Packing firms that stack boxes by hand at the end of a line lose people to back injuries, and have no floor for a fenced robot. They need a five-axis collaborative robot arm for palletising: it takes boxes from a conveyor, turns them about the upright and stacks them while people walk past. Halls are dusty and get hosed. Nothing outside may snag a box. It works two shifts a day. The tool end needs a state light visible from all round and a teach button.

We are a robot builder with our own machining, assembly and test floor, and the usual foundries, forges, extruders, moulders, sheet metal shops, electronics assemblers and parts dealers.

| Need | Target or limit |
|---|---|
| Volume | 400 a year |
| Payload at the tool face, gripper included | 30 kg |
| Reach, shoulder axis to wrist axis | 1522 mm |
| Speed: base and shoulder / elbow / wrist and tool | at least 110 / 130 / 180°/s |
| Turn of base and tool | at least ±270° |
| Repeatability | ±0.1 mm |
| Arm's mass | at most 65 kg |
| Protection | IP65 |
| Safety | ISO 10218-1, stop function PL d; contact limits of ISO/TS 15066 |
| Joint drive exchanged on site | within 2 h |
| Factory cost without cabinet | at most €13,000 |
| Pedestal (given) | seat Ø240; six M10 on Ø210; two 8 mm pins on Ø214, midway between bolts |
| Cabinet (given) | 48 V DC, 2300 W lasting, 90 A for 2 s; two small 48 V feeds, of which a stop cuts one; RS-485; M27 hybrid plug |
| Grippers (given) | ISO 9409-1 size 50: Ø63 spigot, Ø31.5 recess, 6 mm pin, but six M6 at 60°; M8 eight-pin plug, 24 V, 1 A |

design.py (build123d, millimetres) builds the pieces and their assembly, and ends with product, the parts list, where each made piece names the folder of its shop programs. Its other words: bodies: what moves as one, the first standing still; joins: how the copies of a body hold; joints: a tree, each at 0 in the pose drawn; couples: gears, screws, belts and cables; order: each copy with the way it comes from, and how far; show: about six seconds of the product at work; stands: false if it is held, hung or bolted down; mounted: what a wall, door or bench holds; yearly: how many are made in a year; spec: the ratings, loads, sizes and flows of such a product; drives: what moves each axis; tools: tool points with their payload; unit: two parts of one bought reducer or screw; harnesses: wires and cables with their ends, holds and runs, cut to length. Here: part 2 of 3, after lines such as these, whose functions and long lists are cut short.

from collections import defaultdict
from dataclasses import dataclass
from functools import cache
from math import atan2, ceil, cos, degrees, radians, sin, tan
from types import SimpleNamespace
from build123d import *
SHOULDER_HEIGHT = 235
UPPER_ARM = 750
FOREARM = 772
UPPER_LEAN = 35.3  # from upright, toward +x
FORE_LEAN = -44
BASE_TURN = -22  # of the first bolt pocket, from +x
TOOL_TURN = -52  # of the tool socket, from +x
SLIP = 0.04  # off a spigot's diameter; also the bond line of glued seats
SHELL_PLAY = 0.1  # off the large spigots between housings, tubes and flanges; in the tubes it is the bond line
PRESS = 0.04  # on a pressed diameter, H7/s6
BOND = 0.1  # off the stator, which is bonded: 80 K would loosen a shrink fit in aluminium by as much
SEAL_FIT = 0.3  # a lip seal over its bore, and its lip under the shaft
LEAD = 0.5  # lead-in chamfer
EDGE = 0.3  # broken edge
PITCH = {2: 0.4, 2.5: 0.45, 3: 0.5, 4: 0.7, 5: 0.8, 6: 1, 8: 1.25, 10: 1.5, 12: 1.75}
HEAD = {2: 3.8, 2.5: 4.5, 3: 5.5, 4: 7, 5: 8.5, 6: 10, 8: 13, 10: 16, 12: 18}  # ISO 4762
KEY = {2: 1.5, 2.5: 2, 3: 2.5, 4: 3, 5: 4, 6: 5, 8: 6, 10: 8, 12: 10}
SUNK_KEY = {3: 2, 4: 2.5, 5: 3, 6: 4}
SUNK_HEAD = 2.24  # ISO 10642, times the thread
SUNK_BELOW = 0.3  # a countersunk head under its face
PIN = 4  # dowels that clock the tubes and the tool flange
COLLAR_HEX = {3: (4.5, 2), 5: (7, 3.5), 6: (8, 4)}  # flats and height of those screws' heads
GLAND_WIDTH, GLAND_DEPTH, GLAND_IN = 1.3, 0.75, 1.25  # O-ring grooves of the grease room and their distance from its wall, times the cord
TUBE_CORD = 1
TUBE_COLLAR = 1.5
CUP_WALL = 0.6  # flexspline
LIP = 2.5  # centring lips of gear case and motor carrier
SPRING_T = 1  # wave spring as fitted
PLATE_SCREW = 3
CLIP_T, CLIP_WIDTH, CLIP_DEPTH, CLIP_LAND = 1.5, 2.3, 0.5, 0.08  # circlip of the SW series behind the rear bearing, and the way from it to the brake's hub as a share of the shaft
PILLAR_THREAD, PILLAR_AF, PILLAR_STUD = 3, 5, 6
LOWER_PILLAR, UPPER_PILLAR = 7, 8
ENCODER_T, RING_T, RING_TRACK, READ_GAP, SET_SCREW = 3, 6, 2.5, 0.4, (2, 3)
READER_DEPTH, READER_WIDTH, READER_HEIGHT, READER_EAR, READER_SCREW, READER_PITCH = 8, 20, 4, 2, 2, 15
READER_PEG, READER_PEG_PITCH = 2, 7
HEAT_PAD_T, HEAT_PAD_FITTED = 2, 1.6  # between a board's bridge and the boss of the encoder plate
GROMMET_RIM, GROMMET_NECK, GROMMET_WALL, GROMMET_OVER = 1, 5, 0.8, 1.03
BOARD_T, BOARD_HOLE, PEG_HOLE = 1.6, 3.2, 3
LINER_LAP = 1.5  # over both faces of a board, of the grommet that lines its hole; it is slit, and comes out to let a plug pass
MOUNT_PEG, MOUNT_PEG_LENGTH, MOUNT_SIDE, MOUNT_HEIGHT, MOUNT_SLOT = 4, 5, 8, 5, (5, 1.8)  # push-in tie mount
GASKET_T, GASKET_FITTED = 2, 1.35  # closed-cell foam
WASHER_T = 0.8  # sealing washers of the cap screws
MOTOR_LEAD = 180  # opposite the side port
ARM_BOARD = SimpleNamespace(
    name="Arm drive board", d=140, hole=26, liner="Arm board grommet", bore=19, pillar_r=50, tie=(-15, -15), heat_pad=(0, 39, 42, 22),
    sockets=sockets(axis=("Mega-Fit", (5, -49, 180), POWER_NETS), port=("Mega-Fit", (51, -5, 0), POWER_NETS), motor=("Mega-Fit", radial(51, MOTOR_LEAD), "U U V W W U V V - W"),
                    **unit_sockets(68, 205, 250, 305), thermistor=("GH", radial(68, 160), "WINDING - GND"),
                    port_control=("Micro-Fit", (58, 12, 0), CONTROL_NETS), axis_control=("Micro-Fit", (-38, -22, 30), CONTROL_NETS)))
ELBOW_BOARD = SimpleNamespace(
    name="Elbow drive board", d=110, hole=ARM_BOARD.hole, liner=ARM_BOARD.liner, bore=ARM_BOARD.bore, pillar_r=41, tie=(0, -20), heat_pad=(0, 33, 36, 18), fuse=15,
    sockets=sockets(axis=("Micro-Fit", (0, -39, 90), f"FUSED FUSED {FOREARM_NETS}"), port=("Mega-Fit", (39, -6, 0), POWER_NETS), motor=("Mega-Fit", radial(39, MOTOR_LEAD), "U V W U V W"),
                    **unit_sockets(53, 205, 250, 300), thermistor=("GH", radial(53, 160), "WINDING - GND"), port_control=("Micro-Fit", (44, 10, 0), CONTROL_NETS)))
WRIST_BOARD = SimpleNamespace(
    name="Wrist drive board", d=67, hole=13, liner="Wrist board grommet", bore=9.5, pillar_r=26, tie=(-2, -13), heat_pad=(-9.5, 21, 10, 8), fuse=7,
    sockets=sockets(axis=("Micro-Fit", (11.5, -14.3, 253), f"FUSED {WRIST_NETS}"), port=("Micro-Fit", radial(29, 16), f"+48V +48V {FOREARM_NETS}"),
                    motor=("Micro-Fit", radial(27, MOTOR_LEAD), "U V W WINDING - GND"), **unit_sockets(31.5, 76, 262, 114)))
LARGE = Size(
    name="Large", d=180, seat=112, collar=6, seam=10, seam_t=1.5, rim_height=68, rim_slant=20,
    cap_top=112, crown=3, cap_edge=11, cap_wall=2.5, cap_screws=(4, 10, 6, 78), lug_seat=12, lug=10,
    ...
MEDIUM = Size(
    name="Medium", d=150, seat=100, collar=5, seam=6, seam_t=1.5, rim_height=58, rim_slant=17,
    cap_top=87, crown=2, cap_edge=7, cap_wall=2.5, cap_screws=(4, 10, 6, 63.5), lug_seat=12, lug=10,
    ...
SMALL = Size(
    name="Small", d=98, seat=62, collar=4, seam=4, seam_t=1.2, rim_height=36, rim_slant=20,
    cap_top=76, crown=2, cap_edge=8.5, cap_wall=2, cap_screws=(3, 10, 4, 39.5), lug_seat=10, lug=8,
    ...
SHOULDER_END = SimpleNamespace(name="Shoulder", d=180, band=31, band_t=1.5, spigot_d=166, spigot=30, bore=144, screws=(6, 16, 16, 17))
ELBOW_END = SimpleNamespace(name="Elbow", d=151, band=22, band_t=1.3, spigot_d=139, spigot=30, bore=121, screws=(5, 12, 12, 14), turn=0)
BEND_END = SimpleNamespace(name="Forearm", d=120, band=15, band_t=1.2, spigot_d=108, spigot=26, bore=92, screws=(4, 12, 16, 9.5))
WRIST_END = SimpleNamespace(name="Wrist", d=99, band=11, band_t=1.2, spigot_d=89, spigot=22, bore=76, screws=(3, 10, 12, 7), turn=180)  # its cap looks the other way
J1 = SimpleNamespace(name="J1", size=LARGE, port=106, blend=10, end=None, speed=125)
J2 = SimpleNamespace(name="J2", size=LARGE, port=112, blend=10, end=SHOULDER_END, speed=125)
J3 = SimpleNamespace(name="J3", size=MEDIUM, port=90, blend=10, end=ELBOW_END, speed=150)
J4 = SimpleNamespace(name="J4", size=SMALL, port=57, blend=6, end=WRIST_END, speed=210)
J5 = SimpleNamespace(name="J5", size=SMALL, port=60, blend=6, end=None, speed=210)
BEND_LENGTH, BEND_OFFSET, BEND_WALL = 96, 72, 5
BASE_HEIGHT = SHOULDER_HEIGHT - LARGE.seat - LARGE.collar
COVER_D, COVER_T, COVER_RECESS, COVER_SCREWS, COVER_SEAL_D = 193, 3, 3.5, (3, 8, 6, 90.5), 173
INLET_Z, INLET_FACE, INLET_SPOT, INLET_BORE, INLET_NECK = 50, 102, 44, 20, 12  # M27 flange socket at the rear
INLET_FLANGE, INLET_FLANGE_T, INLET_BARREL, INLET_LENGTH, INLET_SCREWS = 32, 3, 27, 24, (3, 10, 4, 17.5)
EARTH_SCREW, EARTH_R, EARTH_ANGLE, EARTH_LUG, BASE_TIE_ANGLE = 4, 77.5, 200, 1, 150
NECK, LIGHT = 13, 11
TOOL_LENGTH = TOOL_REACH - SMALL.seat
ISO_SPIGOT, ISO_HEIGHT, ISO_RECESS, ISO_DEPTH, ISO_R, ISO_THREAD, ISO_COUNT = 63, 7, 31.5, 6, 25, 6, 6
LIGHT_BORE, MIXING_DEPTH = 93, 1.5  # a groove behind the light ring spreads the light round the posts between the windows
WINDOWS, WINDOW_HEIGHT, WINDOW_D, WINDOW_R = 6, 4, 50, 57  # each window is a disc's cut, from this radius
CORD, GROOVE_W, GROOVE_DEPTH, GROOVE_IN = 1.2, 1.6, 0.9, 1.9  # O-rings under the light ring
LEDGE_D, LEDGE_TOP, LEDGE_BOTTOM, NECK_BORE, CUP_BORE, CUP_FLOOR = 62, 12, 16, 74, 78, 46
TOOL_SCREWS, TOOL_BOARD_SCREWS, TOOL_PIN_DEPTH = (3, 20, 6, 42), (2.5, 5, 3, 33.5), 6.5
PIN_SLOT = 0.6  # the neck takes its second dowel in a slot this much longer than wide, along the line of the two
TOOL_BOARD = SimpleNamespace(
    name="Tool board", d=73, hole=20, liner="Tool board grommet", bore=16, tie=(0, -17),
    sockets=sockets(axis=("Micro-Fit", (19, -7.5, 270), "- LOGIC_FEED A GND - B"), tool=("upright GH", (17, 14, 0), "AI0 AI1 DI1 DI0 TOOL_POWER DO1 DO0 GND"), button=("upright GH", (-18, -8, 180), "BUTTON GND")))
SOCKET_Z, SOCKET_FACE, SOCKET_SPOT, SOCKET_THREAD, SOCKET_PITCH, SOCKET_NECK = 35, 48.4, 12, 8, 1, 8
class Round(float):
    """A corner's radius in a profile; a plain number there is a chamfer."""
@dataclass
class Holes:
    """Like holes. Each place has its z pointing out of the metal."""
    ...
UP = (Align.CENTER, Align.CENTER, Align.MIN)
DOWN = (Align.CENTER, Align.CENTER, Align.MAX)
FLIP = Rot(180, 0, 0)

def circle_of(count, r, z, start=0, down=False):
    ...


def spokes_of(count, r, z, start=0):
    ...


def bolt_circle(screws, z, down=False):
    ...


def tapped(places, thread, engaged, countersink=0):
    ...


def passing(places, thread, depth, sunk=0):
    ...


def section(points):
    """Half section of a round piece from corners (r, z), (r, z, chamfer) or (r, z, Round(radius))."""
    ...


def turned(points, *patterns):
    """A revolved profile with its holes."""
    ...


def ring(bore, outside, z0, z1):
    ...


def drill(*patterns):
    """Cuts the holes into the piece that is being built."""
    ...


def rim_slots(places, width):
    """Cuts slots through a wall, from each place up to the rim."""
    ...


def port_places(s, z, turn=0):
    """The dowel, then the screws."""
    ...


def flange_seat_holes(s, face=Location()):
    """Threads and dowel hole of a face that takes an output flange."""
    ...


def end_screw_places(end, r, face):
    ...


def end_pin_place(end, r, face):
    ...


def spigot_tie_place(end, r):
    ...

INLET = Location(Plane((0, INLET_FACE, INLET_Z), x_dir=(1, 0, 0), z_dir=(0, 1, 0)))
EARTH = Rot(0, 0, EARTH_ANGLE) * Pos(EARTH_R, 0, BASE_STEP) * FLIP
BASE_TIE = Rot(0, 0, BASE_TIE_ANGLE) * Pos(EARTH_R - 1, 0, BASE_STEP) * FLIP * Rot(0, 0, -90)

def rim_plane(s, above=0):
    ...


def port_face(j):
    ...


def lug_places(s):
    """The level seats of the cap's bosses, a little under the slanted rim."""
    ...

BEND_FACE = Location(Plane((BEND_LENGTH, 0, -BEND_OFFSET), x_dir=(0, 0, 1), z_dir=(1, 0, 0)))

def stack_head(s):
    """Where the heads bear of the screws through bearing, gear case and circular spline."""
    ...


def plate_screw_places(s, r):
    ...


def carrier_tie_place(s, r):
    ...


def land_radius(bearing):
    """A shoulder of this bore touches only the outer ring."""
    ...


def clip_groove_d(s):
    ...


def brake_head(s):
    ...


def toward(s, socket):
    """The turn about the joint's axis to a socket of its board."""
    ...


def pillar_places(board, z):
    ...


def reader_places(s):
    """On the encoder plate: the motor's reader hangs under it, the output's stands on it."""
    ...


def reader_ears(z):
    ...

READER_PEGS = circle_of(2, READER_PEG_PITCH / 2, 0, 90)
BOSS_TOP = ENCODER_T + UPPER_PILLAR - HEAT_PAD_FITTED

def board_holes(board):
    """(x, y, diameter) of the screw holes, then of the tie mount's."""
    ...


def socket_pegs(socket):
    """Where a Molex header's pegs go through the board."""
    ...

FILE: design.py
def make_board(board):
    with BuildPart() as laminate:
        with BuildSketch():
            Circle(board.d / 2)
            for x, y, d in [(0, 0, board.hole), *board_holes(board)]:
                with Locations((x, y)):
                    Circle(d / 2, mode=Mode.SUBTRACT)
            with Locations(*[peg for socket in board.sockets.values() for peg in socket_pegs(socket)]):
                Circle(PEG_HOLE / 2, mode=Mode.SUBTRACT)
        extrude(amount=BOARD_T)
    return laminate.part


# ---------------------------------------------------------------- tool end
GROOVES = (-NECK - GROOVE_IN, -NECK - LIGHT + GROOVE_IN)
COLLAR_R = LIGHT_BORE / 2 - 0.1
LIGHT_SEAL_R = COLLAR_R - GROOVE_DEPTH + CORD / 2
SOCKET_PLACES = spokes_of(2, SOCKET_FACE, -SOCKET_Z)  # tool socket, button


def tool_neck_profile():
    spigot_r, foot = (CUP_BORE - SHELL_PLAY) / 2, -NECK - LIGHT - LIP
    return [(NECK_BORE / 2, foot), (spigot_r, foot, EDGE), (spigot_r, -NECK - LIGHT), (COLLAR_R, -NECK - LIGHT, EDGE), (COLLAR_R, -NECK), (SMALL.r, -NECK), (SMALL.r, -SMALL.collar, EDGE),
            (SMALL.spigot_d / 2, -SMALL.collar, LEAD), (SMALL.spigot_d / 2, -LEDGE_TOP), (LEDGE_D / 2, -LEDGE_TOP), (LEDGE_D / 2, -LEDGE_BOTTOM), (NECK_BORE / 2, -LEDGE_BOTTOM)]


TOOL_HEAD = TOOL_SCREWS[1] - 2 * TOOL_SCREWS[0] - NECK - LIGHT


def tool_board_screw_places(z, down=False):
    return circle_of(*TOOL_BOARD_SCREWS[2:], z, 180 / WINDOWS, down)


def tool_pin_places(z, down=False):
    return circle_of(2, TOOL_SCREWS[3], z, 360 / WINDOWS, down)


SILL = (LIGHT - WINDOW_HEIGHT) / 2
NECK_PIN, NECK_SLOT = tool_pin_places(-NECK - LIGHT, down=True)


def tool_neck_holes():
    """The tool flange's screws lie open once the tool end is twisted off J5 and hangs on its loop of wire."""
    return [*flange_seat_holes(SMALL, Pos(0, 0, -SMALL.collar)),
            passing(bolt_circle(TOOL_SCREWS, -SMALL.collar), TOOL_SCREWS[0], NECK + LIGHT - SMALL.collar, sunk=-TOOL_HEAD - SMALL.collar),
            Holes(tool_board_screw_places(-LEDGE_TOP), TOOL_BOARD_SCREWS[0], LEDGE_BOTTOM - LEDGE_TOP, "tap", through=True),
            Holes([NECK_PIN], PIN, SILL, "ream", through=True)]


def make_tool_neck():
    sill = -NECK - LIGHT + SILL
    with BuildPart() as neck:
        revolve(section(tool_neck_profile()), Axis.Z)
        for z in GROOVES:
            add(ring(2 * (COLLAR_R - GROOVE_DEPTH), SMALL.d, z - GROOVE_W / 2, z + GROOVE_W / 2), mode=Mode.SUBTRACT)
        add(ring(2 * (COLLAR_R - MIXING_DEPTH), SMALL.d, sill, sill + WINDOW_HEIGHT), mode=Mode.SUBTRACT)
        with Locations(*circle_of(WINDOWS, WINDOW_R, sill)):
            Cylinder(WINDOW_D / 2, WINDOW_HEIGHT, align=UP, mode=Mode.SUBTRACT)
        with BuildSketch(Plane(NECK_SLOT)):
            SlotCenterToCenter(PIN_SLOT, PIN)
        extrude(amount=-SILL, mode=Mode.SUBTRACT)
        drill(*tool_neck_holes())
    return neck.part


def light_ring_profile():
    return [(LIGHT_BORE / 2, 0.05), (SMALL.r, 0.05), (SMALL.r, LIGHT - 0.05), (LIGHT_BORE / 2, LIGHT - 0.05, EDGE)]


def make_light_ring():
    return turned(light_ring_profile())


def tool_flange_profile():
    face, top, spigot_r = -TOOL_LENGTH, -NECK - LIGHT, ISO_SPIGOT / 2 - 0.01
    return [(0, face + ISO_DEPTH), (ISO_RECESS / 2, face + ISO_DEPTH), (ISO_RECESS / 2, face, LEAD), (spigot_r, face, LEAD), (spigot_r, face + ISO_HEIGHT),
            (SMALL.r, face + ISO_HEIGHT, 1.5), (SMALL.r, top, EDGE), (CUP_BORE / 2, top, LEAD), (CUP_BORE / 2, -CUP_FLOOR), (0, -CUP_FLOOR)]


def tool_flange_holes():
    return [tapped(bolt_circle(TOOL_SCREWS, -NECK - LIGHT), TOOL_SCREWS[0], 2 * TOOL_SCREWS[0]), Holes(tool_pin_places(-NECK - LIGHT), PIN, TOOL_PIN_DEPTH, "ream"),
            tapped(circle_of(ISO_COUNT, ISO_R, -TOOL_LENGTH, 180 / ISO_COUNT, down=True), ISO_THREAD, 8, countersink=ISO_THREAD + 2 * EDGE),
            Holes(circle_of(1, ISO_R, -TOOL_LENGTH, down=True), ISO_THREAD, ISO_DEPTH + 1, "ream", countersink=ISO_THREAD + 2 * EDGE),
            Holes(SOCKET_PLACES, SOCKET_THREAD, SOCKET_FACE - CUP_BORE / 2 + 0.5, "tap", through=True, pitch=SOCKET_PITCH)]


def make_tool_flange():
    with BuildPart() as flange:
        revolve(section(tool_flange_profile()), Axis.Z)
        with Locations(*SOCKET_PLACES):
            Cylinder(SOCKET_SPOT / 2, 2, align=UP, mode=Mode.SUBTRACT)
        drill(*tool_flange_holes())
    return flange.part


def roller_inner_holes(s):
    return [tapped(bolt_circle(s.flange_screws, 0, down=True), s.flange_screws[0], s.flange_screws[1] - s.spigot),
            tapped(bolt_circle(s.cup_screws, s.z_cup), s.cup_screws[0], s.cup_screws[1] - s.boss - s.clamp)]


def roller_track(s, gap):
    r, half = s.roller_d / 2 + gap, s.roller * sin(radians(45))
    middle = (s.z_outer + s.lip_seal[1] + s.z_cup) / 2
    return [(r, middle - half), (r + half, middle), (r, middle + half)]


def make_roller_inner(s):
    bore_r, r = s.tube_d / 2 + 1, (s.roller_d - SLIP) / 2
    return turned([(bore_r, 0), (r, 0, LEAD), *roller_track(s, -SLIP / 2), (r, s.z_cup + 1), (s.boss_d / 2, s.z_cup + 1), (s.boss_d / 2, s.z_cup), (bore_r, s.z_cup)], *roller_inner_holes(s))


def make_roller_outer(s):
    seal_r, seal_top, r, bore_r = s.lip_seal[0] / 2, s.z_outer + s.lip_seal[1], (s.gear_d - SLIP) / 2, s.roller_d / 2 + 0.05
    return turned([(seal_r, s.z_outer), (r, s.z_outer, LEAD), (r, s.z_cup, LEAD), (bore_r, s.z_cup), *roller_track(s, 0.05)[::-1], (bore_r, seal_top), (seal_r, seal_top)],
                  passing(bolt_circle(s.stack_screws, s.z_outer, down=True), s.stack_screws[0], s.roller_width, sunk=stack_head(s) - s.z_outer))


def make_lip_seal(bore, outside, width):
    r0, r1 = (bore - SEAL_FIT) / 2, (outside + SEAL_FIT) / 2
    third = (r1 - r0) / 3
    return turned([(r0 + third / 2, 0), (r1, 0), (r1, width, LEAD), (r1 - third, width), (r1 - third, width / 3), (r0 + 1.4 * third, width / 3), (r0 + third, width - LEAD), (r0, width - 1)])


def make_flexspline(s):
    bore_r, boss_r, r, floor = s.tube_d / 2 + 1, (s.boss_d - SLIP) / 2, s.cup_d / 2, s.z_cup + s.boss
    return turned([(bore_r, s.z_cup), (boss_r, s.z_cup, EDGE), (boss_r, floor - CUP_WALL), (r, floor - CUP_WALL, Round(2)), (r, s.z_gear - 0.5), (r - CUP_WALL, s.z_gear - 0.5),
                   (r - CUP_WALL, floor, Round(2 - CUP_WALL)), (bore_r, floor)], passing(bolt_circle(s.cup_screws, floor), s.cup_screws[0], s.boss))


def make_circular_spline(s):
    bore_r, r = s.cup_d / 2 + 0.2, (s.gear_d - SLIP) / 2
    return turned([(bore_r, s.z_spline), (r, s.z_spline, LEAD), (r, s.z_gear, LEAD), (bore_r, s.z_gear)],
                  passing(bolt_circle(s.stack_screws, s.z_gear), s.stack_screws[0], s.spline_width))


def make_wave_generator(s):
    bore_r, pilot_r, r, top = s.tube_d / 2 + 1, s.track_d / 2 + 0.015, s.cup_d / 2 - CUP_WALL - 0.1, s.z_wave + s.wave_width
    race0, race1 = 0.78 * r, 0.95 * r
    return turned([(bore_r, s.z_wave), (race0, s.z_wave), (race0, s.z_wave + 1.5), (race1, s.z_wave + 1.5), (race1, s.z_wave), (r, s.z_wave, LEAD), (r, top), (race1, top),
                   (race1, top - 1.5), (race0, top - 1.5), (race0, top), (pilot_r, top), (pilot_r, s.z_shaft), (bore_r, s.z_shaft)],
                  passing(bolt_circle(s.wave_screws, s.z_shaft), s.wave_screws[0], s.wave_width))


def make_stator(s):
    bore_r, r, top, bulge = s.stator_bore / 2, (s.stator_d - BOND) / 2, s.z_stack + s.stack, Round(s.end_turns / 2)
    z0, z1 = s.z_stack - s.end_turns, top + s.end_turns
    return turned([(bore_r, s.z_stack), (bore_r + 1, s.z_stack), (bore_r + 1, z0, bulge), (r - 2, z0, bulge), (r - 2, s.z_stack), (r, s.z_stack, LEAD), (r, top), (r - 2, top),
                   (r - 2, z1, bulge), (bore_r + 1, z1, bulge), (bore_r + 1, top), (bore_r, top)])


def make_rotor(s):
    return ring(s.rotor_bore, s.stator_bore - 1, s.z_stack, s.z_stack + s.stack)


def ball_track(r, width):
    return [(r, 0.3 * width), (r - width / 8, 0.4 * width), (r - width / 8, 0.6 * width), (r, 0.7 * width)]


def make_ball_inner(bearing):
    _, bore, outside, width = bearing
    r = bore / 2 + (outside - bore) / 6
    return turned([(bore / 2, 0, EDGE), (r, 0), *ball_track(r, width), (r, width), (bore / 2, width, EDGE)])


def make_ball_outer(bearing):
    _, bore, outside, width = bearing
    r0, r1 = bore / 2 + (outside - bore) / 6 + 0.03, outside / 2 - (outside - bore) / 6
    return turned([(r0, EDGE), (r1, EDGE), (r1, 0), (outside / 2, 0, EDGE), (outside / 2, width, EDGE), (r1, width), (r1, width - EDGE), (r0, width - EDGE),
                   *ball_track(r0, width)[::-1]])


def make_wave_spring(bearing):
    return ring(bearing[2] - 3.6, bearing[2] - 0.8, 0, SPRING_T)


def make_circlip(s):
    # Its thickness is picked to fill the groove
    with BuildPart() as clip:
        add(ring(clip_groove_d(s), clip_groove_d(s) + 2 * CLIP_WIDTH, 0, CLIP_T))
        rim_slots([Pos(clip_groove_d(s) / 2, 0, 0)], 3 * CLIP_WIDTH)
    return clip.part


def brake_pillar_holes(s):
    return [tapped(pillar_places(s.board, s.z_pillar), PILLAR_THREAD, PILLAR_STUD)]


def brake_disc(s):
    """Radius of the lining, and its two faces."""
    return s.brake_screws[3] - 4.5, s.z_hub, s.z_hub + s.brake_height / 5


def make_brake_body(s):
    (r, z0, z1), bore_r, outside_r = brake_disc(s), land_radius(s.bearing), (s.brake_d - SLIP) / 2
    return turned([(bore_r, s.z_brake), (outside_r, s.z_brake, LEAD), (outside_r, s.z_pillar, LEAD), (bore_r, s.z_pillar), (bore_r, z1 + 0.1), (r + 1, z1 + 0.1),
                   (r + 1, z0 - 0.1), (bore_r, z0 - 0.1)],
                  passing(bolt_circle(s.brake_screws, s.z_pillar), s.brake_screws[0], s.brake_height, sunk=s.z_pillar - brake_head(s)), *brake_pillar_holes(s))


def make_brake_hub(s):
    (r, z0, z1), hub_r = brake_disc(s), s.hub_d / 2 + 2
    with BuildPart() as hub:
        revolve(section([(0, z0), (r, z0), (r, z1), (hub_r, z1), (hub_r, s.z_pillar), (0, s.z_pillar)]), Axis.Z)
        with BuildSketch(Plane.XY.offset(z0)):
            Circle(s.hub_d / 2)
            Rectangle(s.hub_flats, 2 * s.hub_d, mode=Mode.INTERSECT)
        extrude(amount=s.brake_height, mode=Mode.SUBTRACT)
    return hub.part


def set_screw_place(bore, sunk=0):
    return spokes_of(1, bore / 2 + SET_SCREW[1] - sunk, (RING_TRACK + RING_T) / 2)[0]


def encoder_ring_holes(bore):
    return [Holes([set_screw_place(bore)], SET_SCREW[0], SET_SCREW[1] + 0.2, "tap", through=True)]


def make_encoder_ring(s, bore):
    """The magnetic track, and a hub with a set screw."""
    hub_r = bore / 2 + SET_SCREW[1]
    return turned([(bore / 2, 0), (s.ring_d / 2, 0), (s.ring_d / 2, RING_TRACK), (hub_r, RING_TRACK), (hub_r, RING_T), (bore / 2, RING_T, EDGE)], *encoder_ring_holes(bore))


def make_reader():
    with BuildPart() as reader:
        Box(READER_DEPTH, READER_WIDTH, READER_EAR, align=UP)
        Box(READER_DEPTH, READER_WIDTH / 2, READER_HEIGHT, align=UP)
        with Locations(*READER_PEGS):
            Cylinder((READER_PEG - SLIP) / 2, READER_PEG, align=DOWN)
        drill(passing(reader_ears(READER_EAR), READER_SCREW, READER_EAR))
    return reader.part


def make_heat_pad(s):
    with BuildPart() as pad:
        Box(*s.board.heat_pad[2:], HEAT_PAD_T, align=UP)
    return pad.part


def make_grommet(s):
    r = s.tube_bore / 2
    return turned([(r - GROMMET_WALL, -GROMMET_NECK), (r * GROMMET_OVER, -GROMMET_NECK, LEAD), (r * GROMMET_OVER, 0), (r + 1.5, 0), (r + 1.5, GROMMET_RIM), (r - GROMMET_WALL, GROMMET_RIM, Round(0.8))])


def make_board_grommet(board):
    bore_r, r, rim_r, top = board.bore / 2, board.hole / 2 + PRESS, board.hole / 2 + LINER_LAP, BOARD_T + GROMMET_RIM
    return turned([(bore_r, -GROMMET_RIM, Round(1.7)), (rim_r, -GROMMET_RIM, LEAD), (rim_r, 0), (r, 0), (r, BOARD_T), (rim_r, BOARD_T), (rim_r, top, LEAD), (bore_r, top, Round(1.7))])


def make_pillar(length):
    with BuildPart() as pillar:
        with BuildSketch():
            RegularPolygon(PILLAR_AF / 2, 6, major_radius=False)
        extrude(amount=length)
        Cylinder(PILLAR_THREAD / 2, PILLAR_STUD, align=DOWN)
        with Locations((0, 0, length)):
            Cylinder(PILLAR_THREAD / 2, length - 1.5, align=DOWN, mode=Mode.SUBTRACT)
    return pillar.part


# ---------------------------------------------------------------- other bought parts
def make_panel_socket(thread, neck, flats, collar, barrel, length):
    """A round socket: its thread below z = 0, a hexagon, and a barrel with the insert set back."""
    with BuildPart() as socket:
        Cylinder(thread / 2, neck, align=DOWN)
        with BuildSketch():
            RegularPolygon(flats / 2, 6, major_radius=False)
        extrude(amount=collar)
        revolve(section([(0, 0), (barrel / 2, 0), (barrel / 2, length, EDGE), (barrel / 2 - 1, length), (barrel / 2 - 1, 0.7 * length), (0, 0.7 * length)]), Axis.Z)
    return socket.part


def make_flange_socket():
    r = INLET_BARREL / 2
    with BuildPart() as socket:
        Cylinder((INLET_BORE - EDGE) / 2, INLET_NECK, align=DOWN)
        with BuildSketch():
            RectangleRounded(INLET_FLANGE, INLET_FLANGE, 3.5)
        extrude(amount=INLET_FLANGE_T)
        revolve(section([(0, 0), (r, 0), (r, INLET_LENGTH, EDGE), (r - 1, INLET_LENGTH), (r - 1, 0.7 * INLET_LENGTH), (0, 0.7 * INLET_LENGTH)]), Axis.Z)
        drill(passing(bolt_circle(INLET_SCREWS, INLET_FLANGE_T), INLET_SCREWS[0], INLET_FLANGE_T))
    return socket.part


def make_tie_mount():
    """The wires lie along x; the tie goes through the slot."""
    r = MOUNT_PEG / 2 + PRESS
    barbs = [corner for z in range(1, MOUNT_PEG_LENGTH) for corner in ((r - LEAD, -z), (r, -z), (r, -z - LEAD))]
    with BuildPart() as mount:
        Box(MOUNT_SIDE, MOUNT_SIDE - 2, MOUNT_HEIGHT, align=UP)
        with Locations((0, 0, MOUNT_HEIGHT / 2)):
            Box(MOUNT_SLOT[0], MOUNT_SIDE, MOUNT_SLOT[1], mode=Mode.SUBTRACT)
        revolve(section([(0, 0), (r - LEAD, 0), *barbs, (r - LEAD, -MOUNT_PEG_LENGTH), (0, -MOUNT_PEG_LENGTH)]), Axis.Z)
    return mount.part


def make_button():
    """Flat, with a bevelled rim, so that a box slides over it."""
    return turned([(0, -SOCKET_NECK), (SOCKET_THREAD / 2, -SOCKET_NECK), (SOCKET_THREAD / 2, 0), (5.5, 0), (5.5, 0.3), (3.8, 2), (3.3, 2), (3.3, 1.6), (3, 1.6), (3, 2), (0, 2)])


def make_o_ring(r, cord):
    with BuildPart() as seal:
        Torus(r, cord / 2)
    return seal.part


def make_dowel(d):
    r = (d + 0.01) / 2  # m6
    return turned([(0, 0), (r, 0, d / 10), (r, 2 * d + 2, d / 10), (0, 2 * d + 2)])


def make_sealing_washer(d):
    return ring(d, HEAD[d], 0, WASHER_T)


def make_set_screw(d, length):
    with BuildPart() as screw:
        revolve(section([(0, -length), (d / 2, -length, d / 5), (d / 2, 0), (0, 0)]), Axis.Z)
        with BuildSketch():
            RegularPolygon(0.45 * d / 2, 6, major_radius=False)
        extrude(amount=-d / 2, mode=Mode.SUBTRACT)
    return screw.part


def make_collar_screw(d, length):
    """A hexagon for the spanner on a collar, and a socket for the straight driver."""
    flats, height = COLLAR_HEX[d]
    with BuildPart() as screw:
        revolve(section([(0, -length), (d / 2, -length, d / 10), (d / 2, 0), (HEAD[d] / 2, 0), (HEAD[d] / 2, PITCH[d]), (0, PITCH[d])]), Axis.Z)
        with BuildSketch(Plane.XY.offset(PITCH[d])):
            RegularPolygon(flats / 2, 6, major_radius=False)
            RegularPolygon(SUNK_KEY[d] / 2, 6, major_radius=False, mode=Mode.SUBTRACT)
        extrude(amount=height)
    return screw.part


@cache
def make_screw(d, length, sunk=False):
    """ISO 4762, or ISO 10642 if sunk."""
    head = [(d / 2, (1 - SUNK_HEAD) * d / 2), (SUNK_HEAD * d / 2, 0), (0, 0)] if sunk else [(d / 2, 0), (HEAD[d] / 2, 0), (HEAD[d] / 2, d, d / 10), (0, d)]
    with BuildPart() as screw:
        revolve(section([(0, -length), (d / 2, -length, d / 10), *head]), Axis.Z)
        with BuildSketch(Plane.XY.offset(head[-1][1])):
            RegularPolygon((SUNK_KEY if sunk else KEY)[d] / 2, 6, major_radius=False)
        extrude(amount=-d / 2, mode=Mode.SUBTRACT)
    return screw.part


# ---------------------------------------------------------------- where everything goes
def frame(origin, z, x):
    return Location(Plane(origin, x_dir=x, z_dir=z))


def point(place, x=0, y=0, z=0):
    return [round(v, 3) for v in (place * Pos(x, y, z)).position]


def way(place, x=0, y=0, z=0):
    return [round(v, 6) for v in (place * Pos(x, y, z)).position - place.position]


UPPER_WAY, FORE_WAY = (Vector(sin(radians(lean)), 0, cos(radians(lean))) for lean in (UPPER_LEAN, FORE_LEAN))
SHOULDER = Vector(0, -J1.port - LARGE.collar - LARGE.seat, SHOULDER_HEIGHT)
ELBOW = SHOULDER + UPPER_WAY * UPPER_ARM
WRIST = ELBOW + Vector(0, MEDIUM.seat + MEDIUM.collar + BEND_OFFSET, 0) + FORE_WAY * FOREARM
HAND = WRIST - Vector(0, SMALL.seat + SMALL.collar + J5.port, 0)

J1.at = frame((0, 0, SHOULDER_HEIGHT), (0, 0, 1), (0, -1, 0))
J2.at = frame(SHOULDER, (0, -1, 0), UPPER_WAY)
J3.at = frame(ELBOW, (0, -1, 0), -UPPER_WAY)
J4.at = frame(WRIST, (0, 1, 0), -FORE_WAY)
J5.at = frame(HAND, (0, 0, 1), (0, 1, 0))
BASE = Rot(0, 0, BASE_TURN)
J1.output = BASE * Pos(0, 0, BASE_HEIGHT + LARGE.collar)
J2.output = J1.at * port_face(J1) * Pos(0, 0, LARGE.collar)
J3.output = frame(ELBOW + Vector(0, MEDIUM.seat, 0), (0, -1, 0), FORE_WAY)
J4.output = J5.at * port_face(J5) * Pos(0, 0, SMALL.collar)
J5.output = Pos(HAND) * Pos(0, 0, -SMALL.seat) * Rot(0, 0, TOOL_TURN)
JOINTS = (J1, J2, J3, J4, J5)
LINKS = ("base", "shoulder", "upper arm", "forearm", "wrist", "tool")

for joint, before, after in zip(JOINTS, LINKS, LINKS[1:]):
    joint.drive = joint.at * Pos(0, 0, -joint.size.seat)
    joint.on, joint.moves, joint.rotor, joint.copy = before, after, f"{joint.name} rotor", {}
    joint.body, joint.output_body = (after, before) if joint.size is LARGE else (before, after)

PLACES, SCREWS, JOINS, MOUNTS = defaultdict(list), {}, [], {}
BODIES = {name: [] for name in (*LINKS, *(j.rotor for j in JOINTS))}


def put(steps, piece, places, body, side=1, travel=None, along=None, joined=None):
    """Places copies of a piece on a body, as one step of the assembly, from the +z or -z side of their frame. Gives the first copy's name."""
    places = places if isinstance(places, list) else [places]
    names = [f"{piece}-{len(PLACES[piece]) + k + 1}" for k in range(len(places))]
    PLACES[piece] += places
    BODIES[body] += names
    steps.append({"put": names, "from": way(along or places[0], z=side), "travel": travel or 220})
    if joined:
        JOINS.append([names[0], *joined])
    return names[0]


def as_one(steps):
    """The last two steps put the two parts of one bought unit."""
    steps[-2]["put"] += steps[-1]["put"]
    steps.pop()


def put_group(steps, name, group, along, side=1):
    steps += [{"group": name, "steps": group}, {"put": ["@" + name], "from": way(along, z=side), "travel": 260}]


def fasten(steps, screws, places, body, sunk=False):
    d, length = screws[:2]
    piece = f"{'Countersunk screw' if sunk else 'Screw'} M{d}x{length}"
    SCREWS[piece] = {"bought": f"{'ISO10642' if sunk else 'ISO4762'} M{d}x{length}"}
    return [put(steps, piece, some, body) for some in ([p * Pos(0, 0, -SUNK_BELOW) for p in places] if sunk else [places])][-1]


def within(place, places):
    return [place * p for p in places]


def put_bearing(steps, name, place, inner_body, outer_body, side=1):
    rings = put(steps, f"{name} inner ring", place, inner_body, side), put(steps, f"{name} outer ring", place, outer_body, side)
    as_one(steps)
    return rings


def put_encoder_ring(steps, name, place, bore, body, side=1):
    put(steps, name, place, body, side)
    put(steps, "Set screw", place * set_screw_place(bore, SLIP / 2), body)


def put_o_ring(steps, s, which, face, body):
    """On the floor of its groove in a face that looks along z."""
    put(steps, f"{s.name} {which} O-ring", face * Pos(0, 0, (0.5 - GLAND_DEPTH) * s.cord), body)


def build_motor(j):
    s, at, c, n = j.size, j.drive, j.copy, j.size.name
    steps, rotor, encoder = [], [], []
    front = at * Pos(0, 0, s.z_floor - s.bearing[3])
    shaft = put(rotor, f"{n} motor shaft", at, j.rotor)
    c["rotor"] = put(rotor, f"{n} rotor", at, j.rotor, joined=(shaft, "glue"))
    front_ring, _ = put_bearing(rotor, f"{n} front bearing", front, j.rotor, j.body, -1)
    _, tube_ring = put_bearing(rotor, f"{n} tube bearing", at * Pos(0, 0, s.z_tube_bearing), j.output_body, j.rotor)
    c["carrier"] = put(steps, f"{n} motor carrier", at, j.body)
    c["stator"] = put(steps, f"{n} stator", at, j.body, joined=(c["carrier"], "glue"))
    put(steps, f"{n} wave spring", front * Pos(0, 0, -SPRING_T), j.body)
    put_group(steps, f"{j.name} rotor", rotor, at)
    put(steps, f"{n} brake plate", at, j.body)
    fasten(steps, (PLATE_SCREW, 8), within(at, plate_screw_places(s, s.carrier_d / 2)), j.body, sunk=True)
    rear_ring, _ = put_bearing(steps, f"{n} rear bearing", at * Pos(0, 0, s.z_rear), j.rotor, j.body)
    JOINS.extend([bearing, shaft, "press"] for bearing in (front_ring, tube_ring, rear_ring))
    put(steps, f"{n} circlip", at * Pos(0, 0, s.z_brake), j.rotor, joined=(shaft, "snap"))
    put(steps, f"{n} shaft seal", at * Pos(0, 0, s.z_gear + s.seal) * FLIP, j.body, joined=(c["carrier"], "press"))
    c["wave"] = put(steps, f"{n} wave generator", at, j.rotor, -1)
    fasten(steps, s.wave_screws, within(at, bolt_circle(s.wave_screws, s.z_wave, down=True)), j.rotor)
    c["brake"] = put(steps, f"{n} brake", at, j.body)
    put(steps, f"{n} brake hub", at, j.rotor)
    as_one(steps)
    fasten(steps, s.brake_screws, within(at, bolt_circle(s.brake_screws, brake_head(s))), j.body)
    put_encoder_ring(steps, f"{n} motor encoder ring", at * toward(s, "motor_reader") * Pos(0, 0, s.z_motor_ring + RING_T) * FLIP, s.ring_bore, j.rotor, -1)
    put(steps, "Lower pillar", within(at, pillar_places(s.board, s.z_pillar)), j.body)
    plate = at * Pos(0, 0, s.z_encoder)
    boss = put(encoder, f"{n} encoder plate", plate, j.body)
    for which, reader in zip(("motor reader", "output reader"), within(plate, reader_places(s))):
        c[which] = put(encoder, "Encoder reader", reader, j.body)
        fasten(encoder, (READER_SCREW, READER_EAR + ENCODER_T), within(reader, reader_ears(READER_EAR)), j.body)
    put(encoder, f"{n} thermal pad", plate * Pos(*s.board.heat_pad[:2], BOSS_TOP), j.body, joined=(boss, "glue"))
    put_group(steps, f"{j.name} encoder plate", encoder, at)
    put(steps, "Upper pillar", within(at, pillar_places(s.board, s.z_encoder + ENCODER_T)), j.body)
    put_o_ring(steps, s, "gear", at * Pos(0, 0, s.z_gear) * FLIP, j.body)
    return steps


def build_drive(j):
    """Gear, motor and output flange as one cartridge."""
    s, at, out, c, n = j.size, j.drive, j.output, j.copy, j.size.name
    steps, case, flange = [], [], []
    outer = put(steps, f"{n} roller bearing outer ring", at, j.body)
    put(steps, f"{n} roller bearing inner ring", out, j.output_body)
    as_one(steps)
    put(steps, f"{n} output seal", at * Pos(0, 0, s.z_outer), j.body, -1, joined=(outer, "press"))
    c["cup"] = put(steps, f"{n} flexspline", out, j.output_body)
    put(steps, f"{n} clamp ring", out * Pos(0, 0, s.z_cup + s.boss), j.output_body)
    fasten(steps, s.cup_screws, within(out, bolt_circle(s.cup_screws, s.z_cup + s.boss + s.clamp)), j.output_body)
    put(case, f"{n} gear case", at, j.body)
    for face in (Pos(0, 0, s.z_cup) * FLIP, Pos(0, 0, s.z_spline)):
        put_o_ring(case, s, "gear", at * face, j.body)
    put_group(steps, f"{j.name} gear case", case, at)
    put(steps, f"{n} circular spline", at, j.body)
    put_group(steps, f"{j.name} motor", build_motor(j), at)
    fasten(steps, s.stack_screws, within(at, bolt_circle(s.stack_screws, stack_head(s), down=True)), j.body)
    c["flange"] = put(flange, f"{n} output flange", out, j.output_body)
    tube = put(flange, f"{n} cable tube", out, j.output_body, -1, joined=(c["flange"], "press"))
    put(flange, f"{n} grommet", out * Pos(0, 0, -s.spigot - TUBE_COLLAR) * FLIP, j.output_body, joined=(tube, "press"))
    put_o_ring(flange, s, "hub", out, j.output_body)
    put(flange, f"{n} tube O-ring", out * Pos(0, 0, s.z_tube_seal), j.output_body)
    put_group(steps, f"{j.name} output", flange, at, -1)
    fasten(steps, s.flange_screws, within(out, bolt_circle(s.flange_screws, -s.spigot, down=True)), j.output_body)
    put_encoder_ring(steps, f"{n} output encoder ring", at * Pos(0, 0, s.z_output_ring), s.tube_d - 1, j.output_body)
    return steps


def bolt_drive(steps, j, neighbour):
    """On the line a straight driver bolts the drive to its neighbour while its housing is still off. A spare joint goes on whole, over the started screws."""
    s, out, n = j.size, j.output, j.size.name
    put(steps, f"{n} dowel", out * port_places(s, -s.collar - s.dowel - 1)[0], j.output_body, joined=(neighbour, "press"))  # m6 in H7 with retaining compound
    put_group(steps, f"{j.name} drive", build_drive(j), out)
    put(steps, f"{n} collar screw", within(out, port_places(s, s.z_head)[1:]), j.output_body)


def close_seam(steps, j):
    """The PTFE band is laid round the parting, and the rubber ring, which waits on the housing, is drawn over it."""
    band = put(steps, f"{j.size.name} slide ring", j.output, j.output_body)
    steps[-1] = {"put": [band], "in_place": "wound"}
    rubber = put(steps, f"{j.size.name} seam ring", j.output, j.output_body, joined=(band, "press"))
    steps[-1] = {"put": [rubber], "in_place": "threaded"}


def put_board(steps, where, board, place, body):
    """With the grommet in its hole, and the mount that holds the wires clear of that edge."""
    group = []
    copy = put(group, board.name, place, body)
    put(group, board.liner, place, body, joined=(copy, "press"))
    tie_mount(group, where, place * Pos(*board.tie, BOARD_T) * Rot(0, 0, degrees(atan2(*board.tie[::-1]))), body, copy)
    put_group(steps, where, group, place)
    return copy


def screw_drive(steps, j):
    """From the cap's side: the screws through the housing's shelf, then the board."""
    s, c = j.size, j.copy
    fasten(steps, s.shelf_screws, within(j.drive, bolt_circle(s.shelf_screws, s.z_floor + s.shelf)), j.body)
    c["board"] = put_board(steps, f"{j.name} board", s.board, j.drive * Pos(0, 0, s.z_board), j.body)
    c["board screw"] = fasten(steps, (PILLAR_THREAD, 6), within(j.drive, pillar_places(s.board, s.z_board + BOARD_T)), j.body)


def tie_mount(steps, where, place, body, host):
    MOUNTS[where] = put(steps, "Tie mount", place, body, joined=(host, "press")), place  # its barbs hold it


def spigot_tie_mount(steps, where, end, face, body, host):
    tie_mount(steps, where, face * spigot_tie_place(end, end.bore / 2 - EDGE) * FLIP, body, host)
    steps[-1] = {"put": steps[-1]["put"], "path": [way(face, x=-4 * MOUNT_PEG_LENGTH), way(face, z=end.d)]}


def mount_joint(steps, j, neighbour):
    bolt_drive(steps, j, neighbour)
    j.copy["housing"] = put(steps, f"{j.name} housing", j.at, j.body, travel=260)
    tie_mount(steps, j.name, j.drive * carrier_tie_place(j.size, j.size.carrier_d / 2), j.body, j.copy["carrier"])
    screw_drive(steps, j)


def close_cap(steps, j):
    s, cap = j.size, []
    shell = put(cap, f"{s.name} cap", j.at, j.body)
    put(cap, f"{s.name} cap gasket", j.at * Location(rim_plane(s, GASKET_FITTED - GASKET_T)), j.body, -1, along=j.at, joined=(shell, "glue"))
    put_group(steps, f"{j.name} cap", cap, j.at)
    floors = [j.at * p * Pos(0, 0, s.cap_wall) for p in lug_places(s)]
    put(steps, f"Sealing washer M{s.cap_screws[0]}", floors, j.body)  # they come captive on their screws
    fasten(steps, s.cap_screws, [p * Pos(0, 0, WASHER_T) for p in floors], j.body)


def close_tube_end(steps, end, face, body, tube):
    r = end.d / 2 - end.band_t
    put(steps, "Clocking dowel", end_pin_place(end, r - SUNK_BELOW, face) * FLIP, body, -1, joined=(tube, "press"))
    fasten(steps, end.screws, end_screw_places(end, r, face), body, sunk=True)
    put(steps, f"{end.name} band", face, body, joined=(tube, "press"))
    # A closed ring: it waits on the tube until the screws are in, and is then stretched into its recess
    steps[-1] = {"put": steps[-1]["put"], "in_place": "threaded"}


def build_link(body, casting, at, face, end, tube, j):
    """A casting, its tube and the next joint's housing, bonded into one while both ends are still open."""
    steps, far = [], []
    root = put(steps, casting, at, body)
    spigot_tie_mount(steps, end.name, end, at * face, body, root)
    tube = put(steps, tube, at * face, body, joined=(root, "glue"))
    close_tube_end(steps, end, at * face, body, tube)
    housing = put(far, f"{j.name} housing", j.at, body, joined=(tube, "glue"))
    spigot_tie_mount(far, j.end.name, j.end, j.at * port_face(j), body, housing)
    put_group(steps, f"{j.name} housing", far, at * face)
    close_tube_end(steps, j.end, j.at * port_face(j), body, tube)
    return steps


def build_tool_end(steps):
    at = J5.output
    neck = put(steps, "Tool neck", at, "tool")
    for z in GROOVES:
        put(steps, "O-ring", at * Pos(0, 0, z), "tool", -1)
    put(steps, "Light ring", at * Pos(0, 0, -NECK - LIGHT), "tool", -1)
    put_board(steps, "tool board", TOOL_BOARD, TOOL_BOARD_AT, "tool")
    J5.copy["tool board screw"] = fasten(steps, TOOL_BOARD_SCREWS, within(at, tool_board_screw_places(-LEDGE_BOTTOM - BOARD_T, down=True)), "tool")
    flange = []
    face = put(flange, "Tool flange", at, "tool")
    for place in tool_pin_places(-NECK - LIGHT - TOOL_PIN_DEPTH):
        put(flange, "Clocking dowel", at * place, "tool", joined=(face, "press"))
    put(flange, "Tool socket", at * SOCKET_PLACES[0], "tool")
    put(flange, "Teach button", at * SOCKET_PLACES[1], "tool")
    put_group(steps, "tool flange", flange, at, -1)
    fasten(steps, TOOL_SCREWS, within(at, bolt_circle(TOOL_SCREWS, TOOL_HEAD)), "tool")
    return neck


def build_robot():
    steps, wrist = [], []
    base = put(steps, "Base", BASE, "base")
    put(steps, "Base socket", BASE * INLET, "base")
    fasten(steps, INLET_SCREWS, within(BASE * INLET, bolt_circle(INLET_SCREWS, INLET_FLANGE_T)), "base")
    tie_mount(steps, "base", BASE * BASE_TIE, "base", base)
    J1.copy["earth"] = fasten(steps, (EARTH_SCREW, 2 * EARTH_SCREW), [BASE * EARTH * Pos(0, 0, EARTH_LUG)], "base")
    mount_joint(steps, J1, base)
    bolt_drive(steps, J2, J1.copy["housing"])
    put_group(steps, "upper arm", build_link("upper arm", "J2 housing", J2.at, port_face(J2), SHOULDER_END, "Upper tube", J3), J2.at)
    screw_drive(steps, J2)
    forearm = build_link("forearm", "Elbow bend", J3.output * Pos(0, 0, -MEDIUM.collar), BEND_FACE, BEND_END, "Forearm tube", J4)
    bolt_drive(forearm, J3, "Elbow bend-1")
    put_group(steps, "forearm", forearm, J3.at, -1)
    screw_drive(steps, J3)
    mount_joint(wrist, J5, build_tool_end(wrist))
    bolt_drive(wrist, J4, J5.copy["housing"])
    put_group(steps, "wrist", wrist, J4.at, -1)
    screw_drive(steps, J4)
    for j in JOINTS:
        close_seam(steps, j)
        close_cap(steps, j)
    cover = BASE * Pos(0, 0, COVER_RECESS - COVER_T)
    put(steps, "Base gasket", BASE * Pos(0, 0, COVER_RECESS + GASKET_FITTED - GASKET_T), "base", -1)
    put(steps, "Base cover", cover, "base", -1)
    fasten(steps, COVER_SCREWS, within(cover, bolt_circle(COVER_SCREWS, 0, down=True)), "base", sunk=True)
    return steps


TOOL_BOARD_AT = J5.output * Pos(0, 0, -LEDGE_BOTTOM) * FLIP
ORDER = build_robot()


def copies(name, piece):
    return [place * piece for place in PLACES[name]]


# ---------------------------------------------------------------- list of pieces
def made(name, material, finish, **more):
    return {name: {"folder": name.lower().replace(" ", "_"), "material": material, "finish": finish, **more}}


def bought(name, material, finish, grams, *patterns, **more):
    threads = [{"male": False, "d": h.d, "pitch": h.pitch, "from": point(p), "to": point(p, z=-h.depth)} for h in patterns for p in h.places]
    return {"bought": name, "material": material, "finish": finish, "grams": grams, **({"threads": threads} if threads else {}), **more}


def stud(d, pitch, length):
    return {"male": True, "d": d, "pitch": pitch, "from": [0, 0, 0], "to": [0, 0, -length]}


def o_ring(r, cord):
    return {"bought": f"ORING {2 * r - cord:g}x{cord}"}


def pillar(length):
    thread = Holes([Pos(0, 0, length)], PILLAR_THREAD, length - 1.5, "tap")
    entry = bought(f"hexagon spacer M{PILLAR_THREAD} x {length}, male-female", "brass", "brass", 1.2, thread)
    entry["threads"].append(stud(PILLAR_THREAD, thread.pitch, PILLAR_STUD))
    return entry


WROUGHT, CAST, SHEET = "aluminium 6061-T6", "aluminium A356", "aluminium 5052-H32"  # the foundry treats the castings to T6 before they are machined
FOAM = "foam"  # closed-cell
WHITE, BLUE = "#e2e3e4", "#1f4282"


def module_pieces(s):
    n, g, (thread, length) = s.name, s.grams, s.port_screws[:2]
    # Cup and wave generator are the catalogue's; the circular spline's rim, the roller bearing and its seal are made to order for the housing
    gear = f"strain wave reducer, high-torque cup set size {s.gear_size}, {s.ratio}:1, rim {s.gear_d}"
    roller = f"crossed roller bearing {s.tube_d + 2} x {s.gear_d} x {s.roller_width}, {s.roller} mm rollers, C {s.roller_kn[0]} kN, C0 {s.roller_kn[1]} kN"
    motor = f"frameless servo motor {s.stator_d} x {s.stack}, 48 V, {s.torques[0]} Nm, {s.torques[1]} Nm peak, {s.torque_constant} Nm/A rms, with thermistor"
    brake = f"spring-applied holding brake {s.brake_d} x {s.brake_height}, 48 V, {s.brake}"
    balls = {f"{n} {where} bearing {part} ring": bought(f"ball bearing {b[0]}-2RS C3, {b[1]} x {b[2]} x {b[3]}", "steel", "steel", round(share * b[3] * (b[2] ** 2 - b[1] ** 2) / 240))
             for where, b in (("front", s.bearing), ("rear", s.bearing), ("tube", s.tube_bearing)) for part, share in (("inner", 0.4), ("outer", 0.6))}
    rings = {f"{n} {where} encoder ring": bought(f"{kind} magnetic encoder ring on a set-screw hub, {bore} x {s.ring_d} x {RING_T}", "steel", "blackened steel", g["ring"], *encoder_ring_holes(bore))
             for where, kind, bore in (("motor", "17 bit absolute", s.ring_bore), ("output", "20 bit absolute", s.tube_d - 1))}
    return {
        **made(f"{n} cap", "PC-ABS", f"{WHITE} plastic"), **made(f"{n} cap gasket", FOAM, "light grey rubber"),
        **made(f"{n} seam ring", "rubber NBR", f"{BLUE} rubber"), **made(f"{n} slide ring", "PTFE", "white plastic", flexible=True),
        **made(f"{n} output flange", "aluminium 7075-T6", f"{WHITE} paint"), **made(f"{n} cable tube", WROUGHT, "aluminium"),
        **made(f"{n} clamp ring", "steel C45", "blackened steel"), **made(f"{n} gear case", "aluminium 7075-T6", "aluminium"),
        **made(f"{n} motor carrier", "aluminium 7075-T6", "aluminium"), **made(f"{n} motor shaft", "alloy steel 42CrMo4", "steel"),
        **made(f"{n} brake plate", WROUGHT, "aluminium"), **made(f"{n} encoder plate", WROUGHT, "aluminium"), **balls, **rings,
        f"{n} roller bearing inner ring": bought(roller, "steel", "steel", g["roller"][0], *roller_inner_holes(s)),
        f"{n} roller bearing outer ring": bought(roller, "steel", "steel", g["roller"][1]),
        f"{n} flexspline": bought(gear, "steel", "steel", g["cup"]),
        f"{n} circular spline": bought(gear, "ductile iron", "blackened steel", g["spline"]),
        f"{n} wave generator": bought(gear, "steel", "steel", g["wave"]),
        f"{n} stator": bought(motor, "steel", "copper", g["stator"]),
        f"{n} rotor": bought(motor, "steel", "blackened steel", g["rotor"]),
        f"{n} brake": bought(brake, "steel", "zinc steel", g["brake"][0], *brake_pillar_holes(s)),
        f"{n} brake hub": bought(brake, "steel", "blackened steel", g["brake"][1]),
        f"{n} circlip": bought(f"circlip without lugs SW {s.bearing[1]}, {CLIP_T} thick", "spring steel", "blackened steel", round(s.bearing[1] / 12, 1), flexible=True),
        f"{n} thermal pad": bought(f"self-adhesive insulating thermal gap pad {s.board.heat_pad[2]} x {s.board.heat_pad[3]} x {HEAT_PAD_T}", "silicone", "light grey rubber", round(s.board.heat_pad[2] * s.board.heat_pad[3] / 160, 1)),
        f"{n} output seal": bought(f"radial lip seal {s.roller_d} x {s.lip_seal[0]} x {s.lip_seal[1]}", "rubber NBR", "black rubber", round(s.roller_d / 8)),
        f"{n} shaft seal": bought(f"radial lip seal {s.bearing[1]} x {s.seal_d} x {s.seal}", "rubber FKM", "black rubber", round(s.bearing[1] / 6)),
        f"{n} wave spring": bought(f"bearing preload wave washer for a {s.bearing[2]} bore, 2.5 free height", "spring steel", "steel", round(s.bearing[2] / 45, 1)),
        f"{n} grommet": bought(f"push-in cable grommet for a {s.tube_bore} bore", "rubber NBR", "black rubber", 1),
        f"{n} gear O-ring": o_ring(s.gear_seal_r, s.cord), f"{n} hub O-ring": o_ring(s.hub_seal_r, s.cord), f"{n} tube O-ring": o_ring(s.tube_root_r + TUBE_CORD / 2, TUBE_CORD),
        f"{n} collar screw": bought(f"hexagon collar screw M{thread} x {length} with a drive socket, grade 12.9", "steel", "blackened steel", round(thread ** 2 * (length + 2 * thread) / 190, 1),
                                    threads=[stud(thread, PITCH[thread], length)]),
        f"{n} dowel": {"bought": f"ISO2338 {s.dowel}x{2 * s.dowel + 2}"},
    }


PIECES = {
    **made("Base", WROUGHT, "polished aluminium"), **made("Base cover", SHEET, "aluminium"), **made("Base gasket", FOAM, "light grey rubber"),
    **made("Upper tube", WROUGHT, "aluminium"), **made("Forearm tube", WROUGHT, "aluminium"), **made("Elbow bend", CAST, f"{WHITE} paint"),
    **made("Tool neck", WROUGHT, "polished aluminium"), **made("Tool flange", WROUGHT, "polished aluminium"), **made("Light ring", "PC", "#f4f8ff plastic"),
    "Base socket": bought("M27 hybrid flange socket, 7 power poles of 25 A and 4 signal poles, IP67, with its seal and leads", "brass", "nickel", 110),
    "Set screw": {"bought": f"ISO4026 M{SET_SCREW[0]}x{SET_SCREW[1]}"}, "Clocking dowel": {"bought": f"ISO2338 {PIN}x{2 * PIN + 2}"},
    "Tool socket": bought("M8 panel socket, 8 poles, IEC 61076-2-104, with leads", "brass", "nickel", 8, threads=[stud(SOCKET_THREAD, SOCKET_PITCH, SOCKET_NECK)]),
    "Teach button": bought("sealed flat push button M8 with a bevelled rim and two spanner holes, 24 V 0.1 A, with leads", "brass", "nickel", 5, threads=[stud(SOCKET_THREAD, SOCKET_PITCH, SOCKET_NECK)]),
    "O-ring": o_ring(LIGHT_SEAL_R, CORD),
    **{b.liner: bought(f"slit grommet, {b.bore} bore, for a {b.hole} hole in a {BOARD_T} panel", "rubber NBR", "black rubber", round(b.hole / 18, 1)) for b in (ARM_BOARD, WRIST_BOARD, TOOL_BOARD)},
    "Encoder reader": bought("absolute magnetic encoder read head with non-volatile turn counter, SPI, 3.3 V 30 mA, with lead", "PBT", "black plastic", 2),
    "Tie mount": bought(f"push-in fir-tree cable tie mount for a {MOUNT_PEG} hole", "PA6", "black plastic", 0.3),
    **{f"Sealing washer M{d}": bought(f"captive nylon sealing washer {d} x {HEAD[d]} x {WASHER_T}", "PA6", "white plastic", 0.02) for d in (3, 4)},
    "Lower pillar": pillar(LOWER_PILLAR), "Upper pillar": pillar(UPPER_PILLAR), **SCREWS,
}
for entries in (*(module_pieces(s) for s in (LARGE, MEDIUM, SMALL)), *(made(f"{j.name} housing", CAST, f"{WHITE} paint") for j in JOINTS),
                *(made(f"{end.name} band", "rubber NBR", f"{BLUE} rubber") for end in (SHOULDER_END, ELBOW_END, BEND_END, WRIST_END)),
                *(made(board.name, "FR4", "green") for board in (ARM_BOARD, ELBOW_BOARD, WRIST_BOARD, TOOL_BOARD))):
    PIECES.update(entries)


# ---------------------------------------------------------------- wiring
# Rails   +48V, 48 A without end and 90 A for 2 s: from the control cabinet through the base socket, and on from board to board. It feeds only the bridges.
#           At rated torque and full speed J1 or J2 draws 47 A, J3 27 A and a wrist 5.5 A (12 A at peak torque, for 2 s); the mean over a usual cycle is 12.5 A.
#         LOGIC_FEED, 48 V, 0.8 A, which a stop leaves on: each board makes its 3.3 V (processors, readers) from it, and the tool board 24 V at 1.2 A (tool, ring light).
#         SAFE_FEED, 48 V, 1.2 A: the only supply of the five brakes and of the gate drivers' 12 V.
# Fuses   in the cabinet: 50 A for +48V (three AWG14 a pole) and 2 A for each feed line (AWG24, 1 mm tracks). On the boards, time-lag: 15 A for the 11 A of the forearm
#         (two AWG18 and two contacts a pole) and 7 A for J5 (AWG20). Fast: 0.75 A for each brake and gate supply, 0.25 A for each drive's logic, 1 A for the tool board.
# Motors  each on the three half bridges of its joint's board, socket J3: 43 A rms (64 A peak) at J1 and J2, 28 A (48 A) at J3, 5.4 A (12 A) in the wrist.
#         The shunts read up to 160 A, in the wrist 27 A. At full speed the motors make 40 V peak between lines at most. Thermistors in winding (J7, in the wrist J3) and bridge trip the drive.
# Brakes  each on socket J6, behind two switches in series, the controller's and the monitor's; both read them back.
# Readers both absolute, so a motor is phased before its brake opens: the motor's on the controller's SPI (J4), the output's on the monitor's (J5).
# Monitor a second processor on each drive checks place, speed and the three phase currents against the controller's, and reports by its own transceiver on the twisted RS-485 pair.
#         Without its permit, or with 3.3 V out of bounds, the gate supply is off and the brake closed.
# Tool    socket and teach button on J2 and J3 of the tool board. The socket's 24 V, 1 A, is switched and limited to 1.1 A.
# Stop    the cabinet's stop buttons open two contactors in +48V and two safety relays in SAFE_FEED. No motor can feed that line,
#         so the torque goes and the brakes close whatever a processor or switch does. To free a person, a hold-to-run switch there feeds it with +48V off.
#         The braking resistor is in the cabinet, behind the contactors. A drive that is cut off from it stops switching at 56 V and closes its brake.
COLOURS = {"+48V": "red", "GND": "black", "A": "white", "B": "blue", "U": "yellow", "V": "green", "W": "blue", "+3V3": "red", "SAFE": "red", "BRAKE": "black", "WINDING": "white",
           "LOGIC_FEED": "orange", "SAFE_FEED": "violet", **{f"{net}{k}": colour for k in (1, 2) for net, colour in dict(SCK="yellow", MISO="green", MOSI="blue", CS="white").items()}}
TOOL_COLOURS = ("white", "brown", "green", "yellow", "grey", "pink", "blue", "red")
WIRE = "PTFE flex"  # fine-stranded for torsion, and thin-walled for the crimp contacts
ARM_BUNDLE, FOREARM_BUNDLE, WRIST_BUNDLE, TOOL_BUNDLE, SLEEVE, U_TURN = 7.6, 4.8, 3.4, 2.6, 41, (2, -29, 7)
RAIL_AMPS, WRIST_AMPS, LOGIC_AMPS, SAFE_AMPS, MICRO_FIT_AMPS = 48, 5.5, 0.8, 1.2, 8.5
HARNESSES = []


def harness(name, after, ends, holds, runs, wires, **more):
    HARNESSES.append({"name": name, "after": after, "ends": ends, "holds": holds, "runs": runs, "wires": wires, **more})


def board_top(j):
    return j.drive * Pos(0, 0, j.size.z_board + BOARD_T)


def plug(j, socket, **more):
    return {"board": j.copy["board"], "ref": j.size.board.sockets[socket].ref, "after": j.copy["board screw"], **more}


def leads(copy, place, pins):
    """Wires that come with a unit: they leave along the place's z."""
    return {"on": copy, "by": "lead", "at": point(place), "out": way(place, z=1), "pins": {str(k + 1): point(place * p) for k, p in enumerate(pins)}}


def mount_tie(where, bundle, **more):
    copy, place = MOUNTS[where]
    return {"tie": copy, "at": point(place, z=MOUNT_HEIGHT + bundle / 2), "along": way(place, x=1), **more}


def axis_tie(j, bundle):
    return mount_tie(f"{j.name} board", bundle, after=j.copy["board screw"])


def sleeve_end(j):
    """A loose braid runs from the tie through the board's grommet into the cable tube."""
    return {"at": point(j.drive, z=j.size.z_pillar), "along": way(j.drive, z=1)}


def loop(place, *corners):
    """A slack turn round a joint's axis, which winds and unwinds with it; corners are (angle, radius, z)."""
    return [point(place * Rot(0, 0, angle), r, 0, z) for angle, r, z in corners]


def through_tube(j):
    """From the board's side to the output flange."""
    return [point(j.drive, z=z) for z in (j.size.z_pillar, j.size.z_plate, j.size.z_floor, j.size.z_wave, j.size.z_cup, -j.size.spigot)]


def over_edge(j, socket, beyond):
    """Where the wires of a socket that faces outward pass the board's edge."""
    x, y, _ = j.size.board.sockets[socket].mouth
    return point(board_top(j), *(Vector(x, y).normalized() * (j.size.board.d / 2 + beyond) - Vector(0, 0, 4)))


def wire_joint(j):
    s, c, board = j.size, j.copy, j.size.board
    phase_wire, pitch = ("AWG18", 1.8) if s is SMALL else ("AWG14", 2.6)

    def lead(unit, socket, start, size, load, pitch, beyond, **more):
        pins = [(k + 1, net) for k, net in enumerate(board.sockets[socket].nets) if net != "-"]
        roots = GridLocations(pitch, pitch, 2, ceil(len(pins) / 2)).locations[:len(pins)]
        wires = [[net, f"a.{k + 1}", f"b.{pin}", *((f"{phase_wire} {WIRE} {COLOURS[net]}", round(s.amps / board.sockets[socket].nets.count(net), 1)) if net in ("U", "V", "W")
                                                   else (f"{size} {WIRE} {COLOURS[net]}", load))] for k, (pin, net) in enumerate(pins)]
        harness(f"{j.name} {socket.replace('_', ' ')}", c["board screw"], {"a": leads(c[unit], j.drive * start, roots), "b": plug(j, socket, **more)}, {},
                [{"via": ["a", s.leads[socket], over_edge(j, socket, beyond), "b"], **({"cover": "braid"} if socket == "motor" else {})}], wires)

    def on_winding(turn):
        return spokes_of(1, s.stator_d / 2 - 2, s.z_stack + s.stack + s.end_turns / 2 + 0.5, MOTOR_LEAD + turn)[0]

    if "thermistor" in board.sockets:
        lead("stator", "motor", on_winding(2), "AWG26", 0.01, pitch, 6, fitted_in_place=True)
        lead("stator", "thermistor", on_winding(-8), "AWG26", 0.01, 1, 7)
    else:
        lead("stator", "motor", on_winding(0), "AWG26", 0.01, pitch, 8, fitted_in_place=True, amps=MICRO_FIT_AMPS, keyed="its leads reach no other socket")
    lead("brake", "brake", toward(s, "brake") * spokes_of(1, s.brake_d / 2, s.z_pillar - 4)[0], "AWG26", 0.3, 1, 7)
    for name, place in zip(("motor reader", "output reader"), reader_places(s)):
        back = Pos(0, 0, s.z_encoder) * place * spokes_of(1, READER_DEPTH / 2, READER_HEIGHT / 2)[0]
        lead(name, name.replace(" ", "_"), back, "AWG28", 0.03, 0.8, 7, keyed="each lead reaches only its own socket")


def bus_ends(end, j, side, **more):
    """The plugs of the bus at a board's axis or port, each with its nets. The large boards have one for power and one for control."""
    ends = {}
    for name, socket in j.size.board.sockets.items():
        if name.startswith(side):
            rating = {"amps": MICRO_FIT_AMPS} if socket.family == "Micro-Fit" else {}
            ends[name.replace(side, end)] = plug(j, name, keyed="labels on the leads", **rating, **more), socket.nets
    return ends


def bus(name, after, first, second, size, amps, holds, runs):
    """48 V and its return on as many pins as both sides have, the two feed lines, all as loose wires, and the twisted data pair."""
    def pins(ends, net):
        return [(end, k + 1) for end, (_, nets) in ends.items() for k, other in enumerate(nets) if other == net]

    wires = []
    for source, net, gauge, load in (("+48V", "+48V", size, amps), ("FUSED", "+48V", size, amps), ("GND", "GND", size, amps),
                                     ("LOGIC_FEED", "LOGIC_FEED", "AWG24", LOGIC_AMPS), ("SAFE_FEED", "SAFE_FEED", "AWG24", SAFE_AMPS)):
        pairs = list(zip(pins(first, source), pins(second, net)))
        wires += [[net if source == net else f"{source}>{net}", f"{a}.{i}", f"{b}.{k}", f"{gauge} {WIRE} {COLOURS[net]}", round(load / len(pairs), 1)] for (a, i), (b, k) in pairs]
    wires += [["PE", f"{a}.{i}", f"{b}.{k}", f"{size} {WIRE} green-yellow"] for (a, i), (b, k) in zip(pins(first, "PE"), pins(second, "PE"))]
    data = [(net, *pins(first, net)[0], *pins(second, net)[0]) for net in ("A", "B")]
    cables = [{"kind": f"twisted pair 2x0.08 {WIRE} torsion cable", "d": 1.4, "from": data[0][1], "to": data[0][3], "cores": [[net, str(i), str(k), COLOURS[net], 0.05] for net, _, i, _, k in data]}]
    harness(name, after, {end: entry for end, (entry, _) in {**first, **second}.items()}, holds, runs, wires, cables=cables)
